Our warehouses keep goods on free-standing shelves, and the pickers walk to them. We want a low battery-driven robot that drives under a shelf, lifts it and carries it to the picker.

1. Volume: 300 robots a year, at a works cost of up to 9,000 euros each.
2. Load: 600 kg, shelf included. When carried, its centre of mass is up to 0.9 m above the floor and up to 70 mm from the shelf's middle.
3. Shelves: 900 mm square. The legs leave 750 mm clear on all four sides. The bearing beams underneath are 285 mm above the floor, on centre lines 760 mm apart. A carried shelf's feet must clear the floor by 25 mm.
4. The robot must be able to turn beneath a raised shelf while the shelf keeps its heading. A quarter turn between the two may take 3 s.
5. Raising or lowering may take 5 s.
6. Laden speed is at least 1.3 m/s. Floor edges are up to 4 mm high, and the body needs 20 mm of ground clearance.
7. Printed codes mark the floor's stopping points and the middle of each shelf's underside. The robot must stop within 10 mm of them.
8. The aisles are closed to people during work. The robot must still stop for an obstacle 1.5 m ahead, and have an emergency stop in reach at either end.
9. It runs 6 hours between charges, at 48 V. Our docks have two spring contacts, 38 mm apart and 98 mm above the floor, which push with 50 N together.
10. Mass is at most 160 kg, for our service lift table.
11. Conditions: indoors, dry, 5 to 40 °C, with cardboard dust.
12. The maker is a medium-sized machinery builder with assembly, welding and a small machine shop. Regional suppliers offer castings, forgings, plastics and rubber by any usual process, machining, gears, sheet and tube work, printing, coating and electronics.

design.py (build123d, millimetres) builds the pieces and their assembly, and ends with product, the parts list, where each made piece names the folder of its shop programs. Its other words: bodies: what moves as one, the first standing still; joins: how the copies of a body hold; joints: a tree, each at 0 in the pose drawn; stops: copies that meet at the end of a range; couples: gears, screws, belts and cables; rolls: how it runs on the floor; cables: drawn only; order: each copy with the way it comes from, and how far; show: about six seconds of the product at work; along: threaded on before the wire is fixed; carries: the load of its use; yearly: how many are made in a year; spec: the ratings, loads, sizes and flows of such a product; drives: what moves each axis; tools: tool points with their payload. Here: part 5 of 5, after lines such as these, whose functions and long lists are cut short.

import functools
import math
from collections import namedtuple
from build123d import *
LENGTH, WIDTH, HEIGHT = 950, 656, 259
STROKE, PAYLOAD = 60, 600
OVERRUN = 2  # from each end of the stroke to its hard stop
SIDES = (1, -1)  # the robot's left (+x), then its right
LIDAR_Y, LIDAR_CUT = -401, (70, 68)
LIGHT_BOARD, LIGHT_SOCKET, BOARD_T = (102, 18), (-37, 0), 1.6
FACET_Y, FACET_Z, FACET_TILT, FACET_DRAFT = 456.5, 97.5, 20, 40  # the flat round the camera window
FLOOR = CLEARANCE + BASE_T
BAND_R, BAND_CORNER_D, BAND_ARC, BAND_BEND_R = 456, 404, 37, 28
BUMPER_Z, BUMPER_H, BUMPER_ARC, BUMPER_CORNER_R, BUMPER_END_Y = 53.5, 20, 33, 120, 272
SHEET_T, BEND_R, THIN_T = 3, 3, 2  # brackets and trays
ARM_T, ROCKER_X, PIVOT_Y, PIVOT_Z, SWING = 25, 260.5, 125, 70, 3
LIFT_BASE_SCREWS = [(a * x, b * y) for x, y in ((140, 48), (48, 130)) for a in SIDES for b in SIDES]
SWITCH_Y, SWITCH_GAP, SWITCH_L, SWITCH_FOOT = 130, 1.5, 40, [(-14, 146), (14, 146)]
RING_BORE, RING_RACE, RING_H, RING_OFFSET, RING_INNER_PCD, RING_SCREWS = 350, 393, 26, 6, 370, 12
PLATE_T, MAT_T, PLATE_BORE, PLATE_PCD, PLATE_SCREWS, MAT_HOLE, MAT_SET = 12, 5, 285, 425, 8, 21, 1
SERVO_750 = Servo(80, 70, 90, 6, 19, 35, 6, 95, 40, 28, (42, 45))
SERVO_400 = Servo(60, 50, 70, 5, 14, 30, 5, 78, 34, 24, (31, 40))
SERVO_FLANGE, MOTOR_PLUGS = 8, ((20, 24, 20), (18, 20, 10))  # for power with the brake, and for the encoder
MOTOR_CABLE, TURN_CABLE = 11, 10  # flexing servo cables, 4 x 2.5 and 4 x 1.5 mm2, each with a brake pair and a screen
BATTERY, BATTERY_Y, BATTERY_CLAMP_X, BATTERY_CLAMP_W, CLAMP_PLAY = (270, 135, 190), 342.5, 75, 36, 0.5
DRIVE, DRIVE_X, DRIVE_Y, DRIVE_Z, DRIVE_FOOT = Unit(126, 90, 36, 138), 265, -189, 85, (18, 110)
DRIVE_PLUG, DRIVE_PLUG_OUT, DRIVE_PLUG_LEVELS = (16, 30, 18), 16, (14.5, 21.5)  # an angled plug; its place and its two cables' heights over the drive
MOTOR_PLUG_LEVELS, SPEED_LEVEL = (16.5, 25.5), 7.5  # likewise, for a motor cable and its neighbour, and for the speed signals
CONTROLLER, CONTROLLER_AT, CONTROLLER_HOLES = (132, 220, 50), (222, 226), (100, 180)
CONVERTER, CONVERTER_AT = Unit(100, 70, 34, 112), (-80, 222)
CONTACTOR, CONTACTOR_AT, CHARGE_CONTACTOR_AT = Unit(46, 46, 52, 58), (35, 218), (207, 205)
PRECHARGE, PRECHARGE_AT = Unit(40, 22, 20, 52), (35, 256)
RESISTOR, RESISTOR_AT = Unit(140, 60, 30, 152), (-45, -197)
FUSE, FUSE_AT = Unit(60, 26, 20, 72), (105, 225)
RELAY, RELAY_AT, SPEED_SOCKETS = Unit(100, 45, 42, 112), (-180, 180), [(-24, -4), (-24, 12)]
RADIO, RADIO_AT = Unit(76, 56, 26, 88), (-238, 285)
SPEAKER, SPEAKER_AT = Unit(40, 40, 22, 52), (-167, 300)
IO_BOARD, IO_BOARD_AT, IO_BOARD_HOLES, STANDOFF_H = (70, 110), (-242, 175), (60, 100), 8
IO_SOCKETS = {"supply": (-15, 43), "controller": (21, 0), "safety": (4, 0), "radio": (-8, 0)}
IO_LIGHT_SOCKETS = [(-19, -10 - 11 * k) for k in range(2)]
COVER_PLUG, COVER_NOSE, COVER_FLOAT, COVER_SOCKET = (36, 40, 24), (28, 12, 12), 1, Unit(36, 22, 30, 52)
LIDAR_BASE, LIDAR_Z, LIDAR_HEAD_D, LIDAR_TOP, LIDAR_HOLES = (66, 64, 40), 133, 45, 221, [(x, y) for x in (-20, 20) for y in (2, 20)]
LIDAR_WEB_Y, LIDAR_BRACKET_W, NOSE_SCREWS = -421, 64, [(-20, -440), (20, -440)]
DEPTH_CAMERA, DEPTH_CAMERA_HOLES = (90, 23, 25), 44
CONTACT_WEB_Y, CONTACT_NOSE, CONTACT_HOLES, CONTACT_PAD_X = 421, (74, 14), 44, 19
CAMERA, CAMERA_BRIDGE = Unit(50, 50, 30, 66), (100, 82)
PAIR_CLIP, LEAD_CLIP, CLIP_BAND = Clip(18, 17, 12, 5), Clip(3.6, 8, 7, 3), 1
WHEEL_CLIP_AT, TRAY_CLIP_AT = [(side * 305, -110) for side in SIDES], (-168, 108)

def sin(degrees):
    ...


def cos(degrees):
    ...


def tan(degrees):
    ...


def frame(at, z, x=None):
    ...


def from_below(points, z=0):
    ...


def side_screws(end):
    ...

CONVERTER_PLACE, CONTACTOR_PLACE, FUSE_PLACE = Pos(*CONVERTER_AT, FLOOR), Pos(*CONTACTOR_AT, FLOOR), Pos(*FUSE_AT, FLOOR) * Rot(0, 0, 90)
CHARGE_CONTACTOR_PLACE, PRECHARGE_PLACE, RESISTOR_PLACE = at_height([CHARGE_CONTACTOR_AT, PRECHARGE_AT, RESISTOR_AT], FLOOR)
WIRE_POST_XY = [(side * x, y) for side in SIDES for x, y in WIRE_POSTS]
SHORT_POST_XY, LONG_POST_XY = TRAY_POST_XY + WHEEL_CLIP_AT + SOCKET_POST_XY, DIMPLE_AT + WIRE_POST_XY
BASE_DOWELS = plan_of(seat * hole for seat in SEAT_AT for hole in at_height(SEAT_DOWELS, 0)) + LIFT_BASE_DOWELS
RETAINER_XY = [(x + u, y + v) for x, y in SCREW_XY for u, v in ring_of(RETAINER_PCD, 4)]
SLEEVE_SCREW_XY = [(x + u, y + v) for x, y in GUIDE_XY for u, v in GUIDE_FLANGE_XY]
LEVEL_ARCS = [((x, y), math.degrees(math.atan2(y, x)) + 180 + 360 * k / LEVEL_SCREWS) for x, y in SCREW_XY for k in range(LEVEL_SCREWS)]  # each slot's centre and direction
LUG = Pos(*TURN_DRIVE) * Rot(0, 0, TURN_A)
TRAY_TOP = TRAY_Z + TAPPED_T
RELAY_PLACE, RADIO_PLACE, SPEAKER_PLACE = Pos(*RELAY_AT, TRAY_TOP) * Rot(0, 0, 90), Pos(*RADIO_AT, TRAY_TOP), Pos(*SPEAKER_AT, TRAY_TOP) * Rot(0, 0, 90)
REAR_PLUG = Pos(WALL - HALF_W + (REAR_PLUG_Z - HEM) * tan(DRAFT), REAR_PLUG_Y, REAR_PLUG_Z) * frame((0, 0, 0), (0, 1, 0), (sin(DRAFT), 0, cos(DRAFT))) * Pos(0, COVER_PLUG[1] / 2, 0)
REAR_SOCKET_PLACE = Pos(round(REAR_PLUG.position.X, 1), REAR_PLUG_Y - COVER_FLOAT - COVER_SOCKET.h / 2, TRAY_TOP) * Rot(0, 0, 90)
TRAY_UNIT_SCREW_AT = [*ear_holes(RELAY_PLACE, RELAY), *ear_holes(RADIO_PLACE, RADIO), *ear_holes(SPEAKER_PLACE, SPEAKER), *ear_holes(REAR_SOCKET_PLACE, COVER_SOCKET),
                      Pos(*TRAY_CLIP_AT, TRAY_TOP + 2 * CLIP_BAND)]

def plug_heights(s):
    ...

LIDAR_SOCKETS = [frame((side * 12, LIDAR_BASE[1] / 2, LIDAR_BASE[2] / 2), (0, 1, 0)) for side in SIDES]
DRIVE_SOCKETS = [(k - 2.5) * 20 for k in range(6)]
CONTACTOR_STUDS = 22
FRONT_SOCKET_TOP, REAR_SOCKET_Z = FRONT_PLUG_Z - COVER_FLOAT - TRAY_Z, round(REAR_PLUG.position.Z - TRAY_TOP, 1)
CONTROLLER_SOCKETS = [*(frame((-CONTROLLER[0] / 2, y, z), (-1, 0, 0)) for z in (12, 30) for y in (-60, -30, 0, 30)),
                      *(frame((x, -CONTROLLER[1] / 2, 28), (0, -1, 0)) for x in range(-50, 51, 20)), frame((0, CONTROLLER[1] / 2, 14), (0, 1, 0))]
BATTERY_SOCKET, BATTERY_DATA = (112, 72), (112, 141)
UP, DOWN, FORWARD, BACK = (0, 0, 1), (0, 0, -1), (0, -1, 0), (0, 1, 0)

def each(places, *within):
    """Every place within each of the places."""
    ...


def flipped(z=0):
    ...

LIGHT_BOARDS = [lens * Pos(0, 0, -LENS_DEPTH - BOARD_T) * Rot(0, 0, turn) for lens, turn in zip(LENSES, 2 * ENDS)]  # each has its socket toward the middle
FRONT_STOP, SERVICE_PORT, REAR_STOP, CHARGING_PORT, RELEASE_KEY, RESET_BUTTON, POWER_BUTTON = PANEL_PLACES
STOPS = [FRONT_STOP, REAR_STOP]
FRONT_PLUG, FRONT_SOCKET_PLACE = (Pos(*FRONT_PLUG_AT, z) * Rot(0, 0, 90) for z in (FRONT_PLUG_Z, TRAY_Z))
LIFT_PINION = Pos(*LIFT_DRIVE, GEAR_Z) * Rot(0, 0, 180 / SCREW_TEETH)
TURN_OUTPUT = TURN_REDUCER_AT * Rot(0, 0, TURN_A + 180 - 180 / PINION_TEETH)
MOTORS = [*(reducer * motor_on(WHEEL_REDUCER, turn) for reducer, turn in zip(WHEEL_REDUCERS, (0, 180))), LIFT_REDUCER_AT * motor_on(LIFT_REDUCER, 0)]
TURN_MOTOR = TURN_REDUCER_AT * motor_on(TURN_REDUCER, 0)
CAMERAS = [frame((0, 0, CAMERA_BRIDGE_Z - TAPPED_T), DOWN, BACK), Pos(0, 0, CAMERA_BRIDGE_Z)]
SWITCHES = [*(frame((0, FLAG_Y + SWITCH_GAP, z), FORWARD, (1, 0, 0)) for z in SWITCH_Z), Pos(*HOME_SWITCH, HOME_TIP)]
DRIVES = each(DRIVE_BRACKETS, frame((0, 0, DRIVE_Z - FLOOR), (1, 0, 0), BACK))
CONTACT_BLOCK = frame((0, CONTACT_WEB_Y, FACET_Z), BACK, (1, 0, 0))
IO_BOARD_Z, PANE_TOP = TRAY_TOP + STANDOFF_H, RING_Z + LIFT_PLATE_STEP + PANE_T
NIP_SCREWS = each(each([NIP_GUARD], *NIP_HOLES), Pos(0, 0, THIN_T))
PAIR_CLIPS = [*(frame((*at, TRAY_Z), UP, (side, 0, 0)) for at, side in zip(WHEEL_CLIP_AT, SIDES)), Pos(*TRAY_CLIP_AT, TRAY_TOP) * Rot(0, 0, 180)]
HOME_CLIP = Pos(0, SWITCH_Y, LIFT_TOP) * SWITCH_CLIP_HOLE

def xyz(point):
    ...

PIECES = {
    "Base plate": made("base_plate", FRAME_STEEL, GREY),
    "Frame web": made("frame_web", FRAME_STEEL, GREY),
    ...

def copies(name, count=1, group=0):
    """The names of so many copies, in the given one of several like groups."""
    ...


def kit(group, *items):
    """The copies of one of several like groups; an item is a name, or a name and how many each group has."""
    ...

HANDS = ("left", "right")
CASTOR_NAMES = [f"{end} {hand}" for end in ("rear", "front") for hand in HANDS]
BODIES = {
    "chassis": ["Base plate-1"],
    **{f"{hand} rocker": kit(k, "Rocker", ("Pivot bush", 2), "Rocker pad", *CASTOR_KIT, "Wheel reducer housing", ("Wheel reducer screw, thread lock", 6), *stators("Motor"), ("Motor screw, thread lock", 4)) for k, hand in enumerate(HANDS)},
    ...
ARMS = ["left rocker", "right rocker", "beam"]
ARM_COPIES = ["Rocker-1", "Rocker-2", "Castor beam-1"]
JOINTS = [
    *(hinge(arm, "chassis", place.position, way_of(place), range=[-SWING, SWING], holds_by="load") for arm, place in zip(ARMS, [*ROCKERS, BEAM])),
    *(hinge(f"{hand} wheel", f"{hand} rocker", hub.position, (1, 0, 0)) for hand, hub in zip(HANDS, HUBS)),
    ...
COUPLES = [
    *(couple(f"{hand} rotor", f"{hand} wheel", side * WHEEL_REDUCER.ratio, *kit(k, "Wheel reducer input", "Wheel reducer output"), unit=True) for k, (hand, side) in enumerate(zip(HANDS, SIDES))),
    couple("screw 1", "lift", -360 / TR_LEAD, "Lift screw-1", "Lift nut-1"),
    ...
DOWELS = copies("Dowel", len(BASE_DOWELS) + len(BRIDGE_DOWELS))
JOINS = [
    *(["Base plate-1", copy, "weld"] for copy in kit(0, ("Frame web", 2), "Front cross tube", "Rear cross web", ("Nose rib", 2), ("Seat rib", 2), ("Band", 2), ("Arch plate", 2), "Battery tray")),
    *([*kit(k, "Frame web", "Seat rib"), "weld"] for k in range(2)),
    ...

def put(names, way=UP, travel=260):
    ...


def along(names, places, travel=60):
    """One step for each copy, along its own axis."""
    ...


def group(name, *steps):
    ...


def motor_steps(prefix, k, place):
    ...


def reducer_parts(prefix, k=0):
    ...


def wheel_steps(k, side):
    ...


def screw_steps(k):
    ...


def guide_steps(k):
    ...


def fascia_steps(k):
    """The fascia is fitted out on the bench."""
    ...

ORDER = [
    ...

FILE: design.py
    group("lift unit", {"put": ["Lift base-1"]}, put(DOWELS[len(BASE_DOWELS):], UP, 30),
          *(put(kit(k, "Screw bearing outer ring", "Screw bearing inner ring"), UP, 40) for k in range(4)),
          put(copies("Bearing retainer", 4), UP, 30), put(copies("Retainer screw, thread lock", len(RETAINER_XY)), UP, 30),
          put(["Gear hub-1"]), group("central gear", {"put": ["Central gear-1"]}, put(kit(0, "Central bearing outer ring", "Central bearing inner ring"), DOWN, 30)), put(["@central gear"]), put(["Clamp ring-1"]),
          group("cameras", {"put": ["Camera bridge-1"]}, put(["Code camera-1"], DOWN, 80), put(copies("Code camera screw", 2), DOWN, 80), put(["Code camera-2"], UP, 30), put(copies("Code camera screw", 2, 1), UP, 60),
                put(["Lens gasket-1"], DOWN, 30), put(["Polariser-1"], UP, 30)),
          put(["@cameras"]), put(copies("Gear hub screw", 6)),
          *(step for k in range(4) for step in screw_steps(k)), *guide_steps(0), *guide_steps(1),
          group("lift drive", {"put": ["Motor bridge-1"]}, put(reducer_parts("Lift reducer"), UP, 60), put(copies("Lift reducer screw", 4), DOWN, 60), put(["Gear key-5"], Plane(LIFT_PINION).x_dir, 70),
                put(["Screw gear-5"], DOWN, 60), put(["End cap-1"], DOWN, 30), put(["End cap screw, thread lock-1"], DOWN, 30), *motor_steps("Motor", 2, MOTORS[2])),
          put(["@lift drive"]), put(copies("Bridge screw", 4), DOWN, 40),
          put(["Switch bracket-1"]), put(copies("Switch bracket screw", 2)), put(["Lead clip-1"], BACK, 60), put(["Lead clip screw-1"], BACK, 60),
          put(copies("Proximity switch", 2), BACK, 60), put(copies("Switch nut", 2), BACK, 60), put(copies("Switch nut", 2, 1), FORWARD, 20)),
    put(["@lift unit"]), put(copies("Lift base screw", len(LIFT_BASE_SCREWS))),
    put(["Floor pane-1"], DOWN, 80), put(copies("Spring washer", 4, 1), DOWN, 80), put(copies("Pane screw", 4, 1), DOWN, 80),
    put(copies("Drive bracket", 2)), put(copies("Drive bracket screw", 4)), put(copies("Servo drive", 2)), *along(copies("Drive screw, thread lock", 4), each(DRIVES, Pos(), Pos())),
    group("nose", {"put": ["Lidar bracket-1"]}, put(kit(0, "Lidar", "Lidar cap"), UP, 30), put(copies("Lidar screw", 4), DOWN, 120)),
    put(["@nose"]), put(copies("Bracket screw", 2)), put(["Depth camera-1"], FORWARD, 60), put(copies("Depth camera screw", 2), BACK, 30),
    put(kit(0, ("Tray post", len(SHORT_POST_XY)), ("Deck post", len(LONG_POST_XY)))), put(copies("Post screw", len(SHORT_POST_XY + LONG_POST_XY)), DOWN, 40),
    put(kit(0, ("Cable clip", 2), "Front cover socket")), put(kit(0, ("Cable clip screw", 2), ("Cover socket screw", 2))),
    group("controller", {"put": ["Controller tray-1"]}, put(["Controller-1"], UP, 30), put(copies("Controller screw", 4), DOWN, 30)),
    group("safety", {"put": ["Safety tray-1"]}, put(kit(0, "Safety relay", "Radio", "Speaker", "Rear cover socket", ("Standoff", 4)), UP, 60), put(["Cable clip-3"], UP, 60), put(copies("Tray unit screw", len(TRAY_UNIT_SCREW_AT)), UP, 60),
          put(["Distribution board-1"], UP, 60), put(copies("Board screw", 4), UP, 60)),
    put(["@controller"]), put(["@safety"]), put(copies("Tray screw", 6)), put(copies("Wire plate", 2)), put(copies("Wire plate screw", len(WIRE_POST_XY))),
    group("lift plate", {"put": ["Lift plate-1"]}, put(reducer_parts("Turn reducer"), DOWN, 60), put(copies("Turn reducer screw", 4), UP, 60), *motor_steps("Turn motor", 0, TURN_MOTOR),
          put(["Pinion key-1"], Plane(TURN_OUTPUT).x_dir, 30), put(["Turn pinion-1"], UP, 40), put(["End cap-2"], UP, 30), put(["End cap screw, thread lock-2"], UP, 30),
          put(["Pinion guard-1"], Plane(LUG).x_dir, 80), *along(copies("Pinion guard screw", 2), NIP_SCREWS, 20),
          put(["Proximity switch-3"], DOWN, 60), put(["Switch nut-5"], DOWN, 60), put(["Lift flag-1"], DOWN, 30), put(copies("Flag screw", 2), DOWN, 100)),
    put(["@lift plate"]), put(copies("Sleeve screw", len(SLEEVE_SCREW_XY))), put(copies("Levelling screw, thread lock", len(LEVEL_ARCS))), put(copies("Hoist blank screw", 4)),
    put(["Camera pane-1"]), put(copies("Spring washer", 4)), put(copies("Pane screw", 4)),
    group("ring", {"put": kit(0, "Slewing inner ring", "Slewing outer ring")}, put(["Home target screw, thread lock-1"], DOWN, 30)), put(["@ring"]), put(copies("Ring screw", RING_SCREWS)),
    *(step for k, side in enumerate(SIDES) for step in wheel_steps(k, side)),
    put(["Battery-1"]), *(group(f"clamp {k + 1}", {"put": kit(k, "Battery clamp")}, put(kit(k, "Battery pad"), FORWARD, 30)) for k in range(2)), put(["@clamp 1"]), put(["@clamp 2"]), put(copies("Battery clamp screw", 4)),
    group("contacts", {"put": ["Contact bracket-1"]}, put(kit(0, "Charging block", ("Charging pad", 2)), BACK, 60), put(copies("Charging block screw", 2), FORWARD, 60)),
    put(["@contacts"]), put(copies("Bracket screw", 2, 1)),
    group("front fascia", *fascia_steps(0)), group("front cover", {"put": ["Front shell-1"]}, put(["@front fascia"], DOWN, 120), put(["Cover plug-1"], DOWN, 120)),
    group("rear fascia", *fascia_steps(1)), group("rear cover", {"put": ["Rear shell-1"]}, put(["@rear fascia"], DOWN, 120), put(["Cover plug-2"], (1, 0, 0), 60)),
    put(["@front cover"]), put(["@rear cover"], BACK, 480), *along(copies("Shell screw, nylon patch", 8), side_screws(-1) + side_screws(1)), put(copies("Deck screw, nylon patch", 2)),
    group("top", {"put": ["Top plate-1"]}, put(["Bore collar-1"], DOWN, 30), put(["Top mat-1"], UP, 30), put(kit(0, ("Mat plug", 2), "Rating plate"), UP, 30)),
    put(["@top"]), put(copies("Top plate screw, thread lock", PLATE_SCREWS)),
]

# ---------------------------------------------------------------- cables

BEND_RATIO = 3.3  # bend radius, in cable diameters
RED, DARK, ORANGE, GREEN, BLUE, PALE, YELLOW = (f"{colour} rubber" for colour in ("#c0281e", "#1c1c1e", "#e2711d", "#2f8f4e", "#2a5db0", "#8a8d91", "#e5b811"))
LEFTWARD, RIGHTWARD = (1, 0, 0), (-1, 0, 0)


def outlets(place, way, *points):
    """Where cables leave a unit, and which way."""
    return [place * frame(point, way) for point in points]


def motor_outlets(place, s):
    """The angled plugs for power with the brake, and for the encoder."""
    return outlets(place, UP, *((0, s.size / 2 + h / 2, z + l / 2) for (_, l, h), z in zip(MOTOR_PLUGS, plug_heights(s))))


def drive_outlets(side):
    """From the rear, the plugs take: the wheel's motor and encoder; speed out, safety and CAN in; plus and minus; two limit inputs; the second axis's encoder and CAN out; its motor and the chopper."""
    x, top = DRIVE_X + DRIVE_PLUG_OUT, DRIVE_Z + DRIVE.w / 2
    wheel = [frame((side * (WHEEL_CLIP_AT[0][0] - PAIR_CLIP.reach), DRIVE_Y + DRIVE_SOCKETS[-1] + DRIVE_PLUG[0] / 2, top + z), BACK) for z in MOTOR_PLUG_LEVELS]
    levels = [(SPEED_LEVEL, *DRIVE_PLUG_LEVELS), *3 * [DRIVE_PLUG_LEVELS], MOTOR_PLUG_LEVELS]
    return DriveOutlets(*wheel, *(frame((side * x, DRIVE_Y + y, top + z), (-side, 0, 0)) for y, plug in zip(DRIVE_SOCKETS[-2::-1], levels) for z in plug))


DriveOutlets = namedtuple("DriveOutlets", "wheel wheel_encoder speed safety can_in plus minus lower upper encoder can_out motor chopper")
BATTERY_FACE = Pos(0, BATTERY_Y - BATTERY[1] / 2 - 3, FLOOR + THIN_T)
BATTERY_PLUS, *BATTERY_MINUS = outlets(BATTERY_FACE * Pos(BATTERY_SOCKET[0], 0, BATTERY_SOCKET[1]), FORWARD, (-7, 0, -12), (11, 0, -12), (-11, 0, 12), (0, 0, 12), (11, 0, 12))
BATTERY_CAN, = outlets(BATTERY_FACE, FORWARD, (BATTERY_DATA[0], 0, BATTERY_DATA[1]))
FUSE_IN, FUSE_OUT = outlets(FUSE_PLACE, UP, (20, 0, FUSE.h), (-20, 0, FUSE.h))
FUSE_BRANCH, FUSE_CHARGE = outlets(FUSE_PLACE, BACK, (18, FUSE.w / 2, 12)) + outlets(FUSE_PLACE, FORWARD, (-20, -FUSE.w / 2, 12))
STUD_Y, STUD_Z = CONTACTOR_STUDS / 2, CONTACTOR.h - 3
CONTACTOR_IN, *CONTACTOR_OUT = outlets(CONTACTOR_PLACE, LEFTWARD, (4, -STUD_Y, STUD_Z), (4, STUD_Y, STUD_Z)) + outlets(CONTACTOR_PLACE, RIGHTWARD, (-4, STUD_Y, STUD_Z))
STUD_TOPS = outlets(CONTACTOR_PLACE, UP, *((0, way * STUD_Y, CONTACTOR.h) for way in (-1, 1)))
*PRECHARGE_LEADS, PRECHARGE_COIL = outlets(PRECHARGE_PLACE, UP, *((x, 0, PRECHARGE.h) for x in (14, 0, -14)))
RESISTOR_LEAD, THERMAL_LEAD = outlets(RESISTOR_PLACE, RIGHTWARD, (-RESISTOR.l / 2, -18, 14), (-RESISTOR.l / 2, 18, 14))
COIL, = outlets(CONTACTOR_PLACE, RIGHTWARD, (2 - CONTACTOR.l / 2, 0, 24))
CHARGE_IN, CHARGE_OUT = outlets(CHARGE_CONTACTOR_PLACE, UP, *((0, way * STUD_Y, CONTACTOR.h) for way in SIDES))
CHARGE_COIL, = outlets(CHARGE_CONTACTOR_PLACE, FORWARD, (0, 2 - CONTACTOR.l / 2, 24))
CONVERTER_OUT, CONVERTER_REMOTE, CONVERTER_MINUS, CONVERTER_PLUS = outlets(CONVERTER_PLACE, UP, *((x, CONVERTER.w / 2 + 7, 20) for x in (-24, -8, 8, 24)))
CHARGE_PLUS, CHARGE_MINUS = outlets(CONTACT_BLOCK, LEFTWARD, *((CONTACT_NOSE[0] / 2 + 3, way * 5, 8) for way in SIDES))
LEFT_DRIVE, RIGHT_DRIVE = (drive_outlets(side) for side in SIDES)
LIFT_FEED = frame((LEFT_DRIVE.wheel.position.X, DRIVE_Y + DRIVE_SOCKETS[0] - DRIVE_PLUG[0] / 2, LEFT_DRIVE.motor.position.Z), FORWARD)  # this plug is turned to the front
PORT = [Pos(*CONTROLLER_AT, TRAY_TOP) * socket * Pos(0, 0, 4) for socket in CONTROLLER_SOCKETS]
BOARD_PLACE = Pos(*IO_BOARD_AT, IO_BOARD_Z + BOARD_T)
BOARD = {name: BOARD_PLACE * Pos(*at) for name, at in IO_SOCKETS.items()}
BOARD_LIGHTS, LIGHTS = [BOARD_PLACE * Pos(*at) for at in IO_LIGHT_SOCKETS], each(LIGHT_BOARDS, *from_below([LIGHT_SOCKET]))
RELAY_TERMINALS = outlets(RELAY_PLACE, UP, *((end * (RELAY.l / 2 - 7), y, RELAY.h - 14) for end in (-1, 1) for y in (-17.5, -10.5, -3.5, 3.5, 10.5, 17.5)))
SPEED_INPUTS = outlets(RELAY_PLACE, UP, *((x, y, RELAY.h + 2) for x, y in SPEED_SOCKETS))
RADIO_SUPPLY, RADIO_DATA = outlets(RADIO_PLACE, FORWARD, *((x, -RADIO.w / 2, 18) for x in (0, 24)))
SPEAKER_LEAD, = outlets(SPEAKER_PLACE, RIGHTWARD, (-SPEAKER.l / 2, 0, 14))
LIDAR_DATA, LIDAR_FIELDS = (Pos(0, LIDAR_Y, LIDAR_Z) * socket * Pos(0, 0, 6) for socket in LIDAR_SOCKETS)
DEPTH_PLUG = frame((DEPTH_CAMERA[0] / 2, LIDAR_WEB_Y - DEPTH_CAMERA[1] / 2, FACET_Z), LEFTWARD)
CAMERA_PLUGS = each(CAMERAS, frame((6, CAMERA.w / 2 + 8, CAMERA.h / 2), LEFTWARD))
*LIMIT_PLUGS, HOME_PLUG = each(SWITCHES, frame((4, 0, 3 - SWITCH_L), LEFTWARD))
STOP_TERMINALS = each(STOPS, frame((-9.85, 0, -38), RIGHTWARD))  # the leads of a cover leave sideways, along its fascia
SERVICE_LEAD = SERVICE_PORT * flipped(-26)
CHARGING_LEAD, RELEASE_LEAD, RESET_LEAD, POWER_LEAD = each([CHARGING_PORT, RELEASE_KEY, RESET_BUTTON, POWER_BUTTON], frame((0, 11, -21), BACK))
FRONT_PLUG_PINS = outlets(FRONT_PLUG, RIGHTWARD, *((-COVER_PLUG[0] / 2, y, COVER_PLUG[2] / 2) for y in (-12, -4, 4, 12)))
REAR_PLUG_PINS = outlets(REAR_PLUG, UP, *((x, y, COVER_PLUG[2]) for y in (-12, -4) for x in (-12, -4, 4, 12)))
FRONT_SOCKET_PINS = outlets(FRONT_SOCKET_PLACE, FORWARD, *((x, -COVER_SOCKET.w / 2, -15) for x in (-10, 0, 10)))
REAR_SOCKET_PINS = outlets(REAR_SOCKET_PLACE, RIGHTWARD, *((-COVER_SOCKET.h / 2, 0, REAR_SOCKET_Z + z) for z in (-10, 0, 10)))
EDGE_END_X = (BAND_R - BUMPER_CORNER_R + LENGTH / 2 - BAND_R) * sin(BUMPER_ARC) + BUMPER_CORNER_R - 6
EDGE_LEADS = [frame((-EDGE_END_X, way * BUMPER_END_Y, BUMPER_Z), (0, -way, 0)) for way in (-1, 1)]
*WHEEL_PLUGS, LIFT_PLUGS = (motor_outlets(place, SERVO_750) for place in MOTORS)
TURN_PLUGS, WHEEL_AXES = motor_outlets(TURN_MOTOR, SERVO_400), list(zip(HANDS, SIDES, WHEEL_PLUGS, (LEFT_DRIVE, RIGHT_DRIVE)))


def out_of(outlet, length):
    return [outlet.position, (outlet * Pos(0, 0, length)).position]


def into(outlet, length):
    return out_of(outlet, length)[::-1]


def through_clip(place, clip, way, before, z=0):
    """Where a cable starts its straight run through a clip's loop: so far before it, and so far above its middle."""
    return place * frame((-clip.reach, -way * before, clip.d / 2 + CLIP_BAND + z), (0, way, 0))


TURN_RUNS, HOME_RUN = [through_clip(PAIR_CLIPS[2], PAIR_CLIP, 1, *at) for at in ((13, -3.5), (14, 5))], through_clip(HOME_CLIP, LEAD_CLIP, -1, 4)


def laid(body, d, *corners):
    """Points along a run that is fast to one body, with its corners rounded."""
    points, r = [Vector(corner) for corner in corners], BEND_RATIO * d
    ways = [(b - a).normalized() for a, b in zip(points, points[1:])]
    stations = [(points[0], ways[0])]
    for corner, before, after in zip(points[1:], ways, ways[1:]):
        angle, inward = before.get_angle(after), (after - before * after.dot(before)).normalized()
        start, steps = corner - before * r * tan(angle / 2), math.ceil(angle / 31)
        stations += [(start + before * r * sin(a) + inward * r * (1 - cos(a)), before * cos(a) + inward * sin(a)) for a in (angle * k / steps for k in range(steps + 1))]
    stations.append((points[-1], ways[-1]))
    return [[body, xyz(at), xyz(way)] for k, (at, way) in enumerate(stations) if k == 0 or (at - stations[k - 1][0]).length > 1]


def cable(d, finish, *corners):
    return {"d": d, "finish": finish, "through": laid("chassis", d, *corners)}


def moving_cable(d, finish, body, carried, *corners):
    """The first part moves with the body, gripped by its plug's gland; a free loop leads from there to a clip on the chassis."""
    return {"d": d, "finish": finish, "through": laid(body, d, *carried) + laid("chassis", d, *corners)}


# Rails
#   48 V, 100 A peak: battery, slow 60 A fuse, contactor (10 mm2), then each servo drive (6 mm2, 40 A, 60 A peak); the controller keeps their sum under 100 A.
#     The precharge unit bridges the contactor for 0.5 s before it closes (2.4 A). The right drive's chopper leads braking energy of both into the resistor, from 58 V.
#   48 V, 30 A charge: pads, the second contactor, then in behind the fuse. The controller closes it only at the charger, so the pads are dead elsewhere.
#   48 V, 10 A branch: converter, which the power button switches on. The charging socket lies on its terminals: a hand charger wakes a flat pack, or feeds the robot without one.
#   24 V, 6 A: converter to the distribution board; fused 3 A for the controller and its sensors, 3 A for the safety relay, 1 A for the radio, 0.5 A for the lights.
# Drivers and inputs
#   Left drive: left wheel and lift, with the lift's limit switches. Right drive: right wheel and turntable.
#     Each axis has an encoder cable and a motor cable with a pair for its 24 V brake: 2.5 mm2 for wheels and lift (20 A, 60 A peak), 1.5 mm2 for the turntable (11 A, 25 A peak).
#     Logic and encoders stay alive on 24 V through a stop. Each drive repeats its wheel's encoder to the safety relay; the left one adds the lift's lower limit.
#   Safety relay, in two channels. Each stop begins as a quick stop at 1.2 m/s2, with the battery still connected.
#     At standstill, and after 1.5 s at the latest, it opens both STO inputs of each drive and the 24 V of all four brakes.
#     Emergency stop: both stop buttons, both safety edges, the braking resistor's thermal switch, and overspeed. It also opens the contactor and the precharge unit, which cuts off a shorted chopper.
#       It closes again only on the reset button, and only if the contactor's mirror contact has closed.
#     Protective stop: the lidar's field outputs, on inputs of their own. The contactor stays closed, and the robot sounds its speaker and drives on by itself 2 s after the field is clear.
#     The relay selects the lidar's field by the two wheel speeds: 0.2 m long up to 0.3 m/s, 0.7 up to 1.0, 1.3 up to 1.5. Lowered, the fields are as wide as the robot, so that it creeps
#       in between a shelf's legs; raised, they widen to the shelf's width ahead of its legs. The rear has no lidar: the robot reverses only to dock, and over 0.15 m/s that is overspeed.
#     The key switch holds STO open and feeds the two wheel brakes, so that the robot can be pushed.
#   Controller: lidar, depth camera, both code cameras, home switch, radio, speaker, service socket; CAN to the drives and the battery; three outputs for the lights, one for the charging contactor.
#   No cable crosses the turntable, which turns without end, and none passes through sheet or the slot between the turning drive and the battery. There is no fan.
#   The fixed runs are tied to the webs, posts, trays and wire plates, and to adhesive bases on the floor and in the covers; the ties and the plugs' shells are left out
CABLES = [
    # 48 V
    cable(7, RED, *out_of(BATTERY_PLUS, 31), FUSE_IN.position),  # battery plus to the main fuse
    cable(7, RED, *out_of(FUSE_OUT, 29), CONTACTOR_IN.position),  # main fuse to the contactor
    cable(3, RED, *out_of(STUD_TOPS[0], 17), *into(PRECHARGE_LEADS[0], 28)),  # precharge, from the live stud
    cable(3, RED, *out_of(STUD_TOPS[1], 12), *into(PRECHARGE_LEADS[1], 44)),  # precharge, to the drives' stud
    cable(5.5, RED, *out_of(CONTACTOR_OUT[0], 26), (65, 229, 40), (65, 174, 40), (136, 167, 115), (143, 131, 147), (189, 75, 169), (189, -72, 169), (234, -108, 169), (260, -106, 144), *into(LEFT_DRIVE.plus, 21)),  # contactor to the left drive
    cable(5.5, RED, *out_of(CONTACTOR_OUT[1], 20), (10, 169, 83), (-120, 169, 83), (-154, 166, 132), (-154, 86, 132), (-189, 79, 171), (-251, 32, 169), (-251, -103, 169), *into(RIGHT_DRIVE.plus, 18)),  # contactor to the right drive
    cable(5.5, DARK, *out_of(BATTERY_MINUS[3], 10), (147, 236, 132), (147, 87, 132), (184, 80, 163), (184, -111, 163), (242, -111, 162), (257, -127, 122), *into(LEFT_DRIVE.minus, 28)),  # battery minus to the left drive
    cable(5.5, DARK, *out_of(BATTERY_MINUS[2], 21), (142, 252, 140), (142, 174, 140), (120, 150, 112), (-147, 150, 112), (-171, 87, 137), (-190, 61, 177), (-243, 61, 177), (-243, -108, 177), (-252, -135, 147), *into(RIGHT_DRIVE.minus, 26)),  # battery minus to the right drive
    cable(5.5, ORANGE, *out_of(RESISTOR_LEAD, 37), (-152, -215, 120), (-152, -248, 120), (-249, -277, 125), *into(RIGHT_DRIVE.chopper, 15)),  # braking resistor to the chopper
    cable(5.5, RED, *out_of(CHARGE_PLUS, 26), (55, 427, 42), (144, 428, 40), (144, 249, 40), (146, 233, 118), *into(CHARGE_IN, 32)),  # charging plus to its contactor
    cable(5.5, RED, *out_of(CHARGE_OUT, 51), (155, 158, 130), *into(FUSE_CHARGE, 30)),  # charging contactor to the main fuse
    cable(5.5, DARK, *out_of(CHARGE_MINUS, 27), (67, 430, 46), (144, 430, 46), (144, 252, 46), (153, 246, 75), *into(BATTERY_MINUS[0], 16)),  # charging minus
    cable(3, RED, *out_of(FUSE_BRANCH, 95), (-41, 273, 63), *into(CONVERTER_PLUS, 12)),  # converter plus, from the 10 A branch
    cable(3, DARK, *out_of(BATTERY_MINUS[1], 14), (86, 270, 55), *into(CONVERTER_MINUS, 15)),  # converter minus
    cable(5.5, RED, *out_of(REAR_SOCKET_PINS[0], 34), (-297, 97, 132), (-162, 182, 131), (-137, 266, 73), *into(CONVERTER_REMOTE, 23)),  # rear socket: power button and charging socket
    # Motors
    *(moving_cable(MOTOR_CABLE, ORANGE, f"{hand} rocker", out_of(plugs[0], 22), (side * 242, -73, 145), *into(drive.wheel, 72)) for hand, side, plugs, drive in WHEEL_AXES),  # wheel motors, with their brakes
    *(moving_cable(5.5, GREEN, f"{hand} rocker", [*out_of(plugs[1], 12), (side * 190, -185, 143), (side * 189, -150, 141)], (side * 244, -56, 152), *into(drive.wheel_encoder, 58))
      for hand, side, plugs, drive in WHEEL_AXES),  # wheel encoders
    cable(MOTOR_CABLE, ORANGE, *out_of(LIFT_PLUGS[0], 169), (176, -265, 142), *into(LIFT_FEED, 50)),  # lift motor, with its brake
    cable(5.5, GREEN, *out_of(LIFT_PLUGS[1], 8), (-64, -235, 120), (141, -233, 118), (172, -258, 120), (252, -259, 120), *into(LEFT_DRIVE.encoder, 25)),  # lift encoder
    moving_cable(TURN_CABLE, ORANGE, "lift", out_of(TURN_PLUGS[0], 59), *out_of(TURN_RUNS[0], 47), (-184, 26, 174), (-228, -133, 172), *into(RIGHT_DRIVE.motor, 30)),  # turntable motor, with its brake
    moving_cable(5.5, GREEN, "lift", [*out_of(TURN_PLUGS[1], 11), (23, 175, 138), (-13, 169, 153)], *out_of(TURN_RUNS[1], 8), (-154, 87, 157), (-163, 76, 179), (-210, 33, 173), (-237, -116, 170), (-257, -142, 164), *into(RIGHT_DRIVE.encoder, 27)),  # turntable encoder
    # 24 V
    cable(5.5, DARK, *out_of(CONVERTER_OUT, 20), (-147, 250, 72), (-169, 231, 115), (-169, 91, 115), (-207, 85, 148), (-232, 105, 148), (-232, 245, 148), (-234, 246, 184), *into(BOARD["supply"], 30)),  # 24 V to the distribution board
    cable(5.5, DARK, *out_of(BOARD["controller"], 38), (-202, 122, 172), (-135, 123, 164), (-144, 164, 119), (7, 167, 122), (107, 164, 119), *into(PORT[0], 8)),  # controller supply and light signals
    cable(4, DARK, *out_of(BOARD["safety"], 20), *into(RELAY_TERMINALS[11], 22)),  # safety relay supply
    cable(4, DARK, *out_of(BOARD["radio"], 28), *into(RADIO_SUPPLY, 19)),  # radio supply
    cable(4, PALE, *out_of(FRONT_SOCKET_PINS[2], 15), (-228, -274, 115), (-255, -240, 148), (-258, -212, 116), (-258, -107, 116), (-273, -96, 120), (-268, -34, 160), (-267, 110, 160), *into(BOARD_LIGHTS[0], 30)),  # front socket: lights
    cable(4, PALE, *out_of(REAR_SOCKET_PINS[1], 22), *into(BOARD_LIGHTS[1], 28)),  # rear socket: lights
    cable(4, PALE, *out_of(SPEAKER_LEAD, 9), (-150, 255, 150), (-147, 201, 156), (-112, 173, 117), (128, 173, 119), *into(PORT[2], 14)),  # speaker
    cable(4, PALE, *out_of(PORT[14], 16), (206, 359, 136), (207, 247, 134), (228, 173, 119), *into(CHARGE_COIL, 16)),  # charging contactor coil
    # Stop circuit
    cable(4, YELLOW, *out_of(FRONT_SOCKET_PINS[1], 32), (-273, -217, 137), (-265, -147, 135), (-272, -91, 141), (-254, -78, 158), (-181, -7, 157), (-175, 84, 163), (-191, 98, 178), *into(RELAY_TERMINALS[1], 31)),  # front socket: stop button
    cable(5.5, YELLOW, *out_of(REAR_SOCKET_PINS[2], 20), *into(RELAY_TERMINALS[5], 24)),  # rear socket: stop, reset and brake release
    cable(4, YELLOW, *out_of(EDGE_LEADS[0], 7), (-315, -256, 52), (-315, -169, 52), (-312, -44, 180), (-185, 95, 187), *into(RELAY_TERMINALS[3], 33)),  # front safety edge
    cable(4, YELLOW, *out_of(EDGE_LEADS[1], 27), (-307, 245, 136), (-182, 245, 136), (-141, 190, 134), (-142, 192, 168), (-154, 204, 190), *into(RELAY_TERMINALS[10], 16)),  # rear safety edge
    cable(6, YELLOW, *out_of(LIDAR_FIELDS, 23), (-19, -276, 140), (-15, -249, 96), (-159, -255, 99), (-162, -123, 99), (-160, -88, 118), (-161, -48, 116), (-180, -34, 175), (-175, 91, 187), *into(RELAY_TERMINALS[0], 32)),  # the lidar's field outputs and field-select inputs

    cable(5.5, YELLOW, *out_of(RELAY_TERMINALS[2], 32), (-206, 103, 180), (-176, 81, 133), (-143, 147, 107), (147, 147, 107), (166, 103, 123), (179, 58, 168), (179, -114, 168), (254, -114, 170), *into(LEFT_DRIVE.safety, 17)),  # left drive: quick stop, STO, and 24 V for logic and brakes
    cable(5.5, YELLOW, *out_of(RELAY_TERMINALS[4], 19), (-206, 112, 193), (-209, 100, 170), (-258, 59, 172), (-258, -108, 172), (-260, -130, 145), *into(RIGHT_DRIVE.safety, 21)),  # right drive, likewise
    cable(4.5, YELLOW, *out_of(SPEED_INPUTS[0], 18), (-180, 103, 201), (-181, 92, 161), (-187, 62, 134), (-132, 145, 102), (135, 143, 97), (148, 137, 116), (185, 123, 122), (215, 82, 133), (216, 63, 157), (217, -109, 158), (243, -128, 140), *into(LEFT_DRIVE.speed, 10)),  # left wheel's speed, and the lift's lower limit
    cable(4.5, YELLOW, *out_of(SPEED_INPUTS[1], 29), (-224, 86, 188), (-231, 20, 173), (-240, -102, 172), (-246, -146, 145), (-262, -159, 141), *into(RIGHT_DRIVE.speed, 8)),  # right wheel's speed
    cable(3.5, YELLOW, *out_of(THERMAL_LEAD, 32), (-147, -167, 98), (-153, -54, 119), (-173, -30, 163), (-174, 12, 184), (-204, 118, 196), (-202, 190, 192), (-181, 224, 200), *into(RELAY_TERMINALS[9], 9)),  # the braking resistor's thermal switch
    cable(4, YELLOW, *out_of(RELAY_TERMINALS[6], 16), (-156, 196, 198), (-130, 179, 130), (-41, 170, 43), (-1, 203, 35), *into(COIL, 16)),  # contactor coil and mirror contact
    cable(3, YELLOW, *out_of(RELAY_TERMINALS[7], 12), (-168, 240, 184), (-190, 253, 151), (-190, 343, 151), (-143, 355, 116), (-142, 355, 56), (-142, 270, 56), (-14, 268, 56), *into(PRECHARGE_COIL, 15)),  # precharge coil
    cable(4, YELLOW, *out_of(RELAY_TERMINALS[8], 18), (-152, 192, 201), (-130, 192, 152), (-119, 169, 117), (129, 169, 117), *into(PORT[1], 13)),  # safety relay status
    # Sensors and data
    cable(3.5, PALE, *out_of(LIMIT_PLUGS[1], 8), (27, 140, 172), (27, 140, 117), (138, 145, 118), (219, 118, 132), (234, 87, 137), (252, 66, 158), (254, -81, 159), (268, -89, 134), (267, -182, 134), *into(LEFT_DRIVE.upper, 15)),  # upper limit switch
    cable(3.5, PALE, *out_of(LIMIT_PLUGS[0], 112), (167, 91, 127), (231, 81, 159), (231, -92, 159), (257, -173, 127), *into(LEFT_DRIVE.lower, 15)),  # lower limit switch
    moving_cable(3.5, PALE, "lift", [*out_of(HOME_PLUG, 13), (-115, 167, 152)], *out_of(HOME_RUN, 24), (20, 136, 139), (30, 160, 124), (125, 160, 124), *into(PORT[5], 11)),  # turntable home switch
    cable(5.5, BLUE, *out_of(CAMERA_PLUGS[1], 48), (54, 34, 91), (147, 34, 91), *into(PORT[8], 22)),  # shelf camera
    cable(5.5, BLUE, *out_of(CAMERA_PLUGS[0], 38), (60, 45, 98), (142, 46, 106), (168, 77, 121), *into(PORT[9], 16)),  # floor camera
    cable(5.5, BLUE, *out_of(LIDAR_DATA, 13), (32, -238, 122), (160, -241, 124), (159, -115, 124), (176, -98, 176), (173, 86, 174), *into(PORT[11], 33)),  # lidar
    cable(4, BLUE, *out_of(DEPTH_PLUG, 8), (106, -436, 50), (180, -408, 36), (252, -353, 36), (252, -153, 36), (257, -111, 91), (273, -95, 114), (267, -55, 157), (264, 92, 157), *into(PORT[12], 9)),  # depth camera
    cable(5.5, BLUE, *out_of(FRONT_SOCKET_PINS[0], 8), (-123, -235, 116), (152, -234, 100), (152, -107, 112), (170, -89, 170), (170, 89, 170), *into(PORT[10], 22)),  # front socket: Ethernet
    cable(5.5, BLUE, *out_of(RADIO_DATA, 22), (-151, 241, 148), (-149, 188, 152), (-128, 169, 129), (111, 169, 129), *into(PORT[4], 12)),  # radio data
    cable(4, BLUE, *out_of(BATTERY_CAN, 20), PORT[7].position),  # battery data, CAN
    cable(4, BLUE, *out_of(PORT[13], 215), (256, -113, 151), *into(LEFT_DRIVE.can_in, 25)),  # CAN to the left drive
    cable(4, BLUE, *out_of(LEFT_DRIVE.can_out, 25), (257, -219, 66), (253, -271, 38), (179, -273, 63), (170, -268, 96), (-165, -268, 96), (-195, -273, 62), (-257, -262, 48), (-251, -227, 139), (-265, -208, 135), (-263, -169, 136), *into(RIGHT_DRIVE.can_in, 15)),  # CAN on to the right drive
    # In the front cover, to its plug
    cable(4, PALE, *out_of(LIGHTS[0], 20), (168, -375, 169), *into(FRONT_PLUG_PINS[2], 18)),  # front left light
    cable(4, PALE, *out_of(LIGHTS[1], 22), (-182, -381, 169), *into(FRONT_PLUG_PINS[3], 15)),  # front right light
    cable(4, YELLOW, *out_of(STOP_TERMINALS[0], 14), (167, -368, 166), (-247, -343, 166), *into(FRONT_PLUG_PINS[1], 6)),  # front stop button
    cable(5.5, BLUE, *out_of(SERVICE_LEAD, 10), (-207, -328, 170), (-300, -333, 163), (-265, -362, 122), *into(FRONT_PLUG_PINS[0], 16)),  # service socket
    # In the rear cover, to its plug
    cable(4, PALE, *out_of(LIGHTS[3], 26), (125, 434, 149), (-123, 434, 173), (-274, 357, 187), *into(REAR_PLUG_PINS[1], 58)),  # rear left light
    cable(4, PALE, *out_of(LIGHTS[2], 31), (-245, 380, 132), (-308, 296, 165), *into(REAR_PLUG_PINS[0], 69)),  # rear right light
    cable(4, YELLOW, *out_of(STOP_TERMINALS[1], 18), (-196, 405, 159), *into(REAR_PLUG_PINS[5], 80)),  # rear stop button
    cable(5.5, RED, *out_of(CHARGING_LEAD, 21), (-217, 395, 174), (-301, 316, 156), *into(REAR_PLUG_PINS[4], 43)),  # charging socket
    cable(4, YELLOW, *out_of(RELEASE_LEAD, 15), (107, 438, 171), (-105, 438, 176), (-274, 357, 192), *into(REAR_PLUG_PINS[2], 57)),  # brake release switch
    cable(4, YELLOW, *out_of(RESET_LEAD, 8), (198, 404, 179), (44, 446, 198), (-155, 421, 198), (-285, 336, 199), *into(REAR_PLUG_PINS[6], 61)),  # reset button
    cable(4, PALE, *out_of(POWER_LEAD, 14), (90, 442, 177), (-123, 433, 184), (-203, 401, 194), (-307, 299, 195), *into(REAR_PLUG_PINS[7], 71)),  # power button
]

product = {
    "name": "Shelf-lifting warehouse robot, 600 kg",
    "yearly": 300,
    "pieces": PIECES,
    "bodies": BODIES,
    "joins": JOINS,
    "joints": JOINTS,
    "stops": [*({"joint": arm, "at": at, "between": [copy, f"Pivot seat-{k + 1}"]} for k, (arm, copy) in enumerate(zip(ARMS, ARM_COPIES)) for at in (-SWING, SWING)),
              {"joint": "lift", "at": -OVERRUN, "between": ["Guide sleeve-1", "Guide post-1"]}, {"joint": "lift", "at": STROKE + OVERRUN, "between": ["Guide sleeve-1", "Stop cap-1"]}],
    "couples": COUPLES,
    # Ratings: the motor's torque through the gearing, less friction; the peaks are the drives' current limits.
    "drives": [*({"joint": f"{hand} wheel", "by": kit(k, "Motor stator", "Motor rotor"), "rated": 34, "peak": 100, "speed": 1040, "brake": True} for k, hand in enumerate(HANDS)),
               {"joint": "lift", "by": kit(2, "Motor stator", "Motor rotor"), "rated": 8000, "peak": 20000, "speed": 20, "brake": True},
               {"joint": "turntable", "by": kit(0, "Turn motor stator", "Turn motor rotor"), "rated": 150, "peak": 300, "speed": 100, "brake": True}],
    "tools": [{"on": "Top plate-1", "at": [0, 0, HEIGHT], "payload_kg": PAYLOAD}],
    "carries": [{"on": ["Top mat-1"], "newtons": round(9.81 * PAYLOAD)}],
    "rolls": {"along": FORWARD, "wheels": [*([f"{hand} wheel", f"Tyre-{k + 1}"] for k, hand in enumerate(HANDS)), *([f"{name} castor", f"Castor wheel-{k + 1}"] for k, name in enumerate(CASTOR_NAMES))]},
    "cables": CABLES,
    "order": ORDER,
    "show": [{"move": {"roll": 500}, "seconds": 1.5, "light": True}, {"move": {"lift": STROKE}, "seconds": 3}, {"move": {"turntable": 90}, "seconds": 1.2}, {"move": {"roll": 0}, "seconds": 1.5}],
    "spec": {"size": [WIDTH, LENGTH, HEIGHT], "grams": 140000, "volts": 48, "run_hours": 6},
}
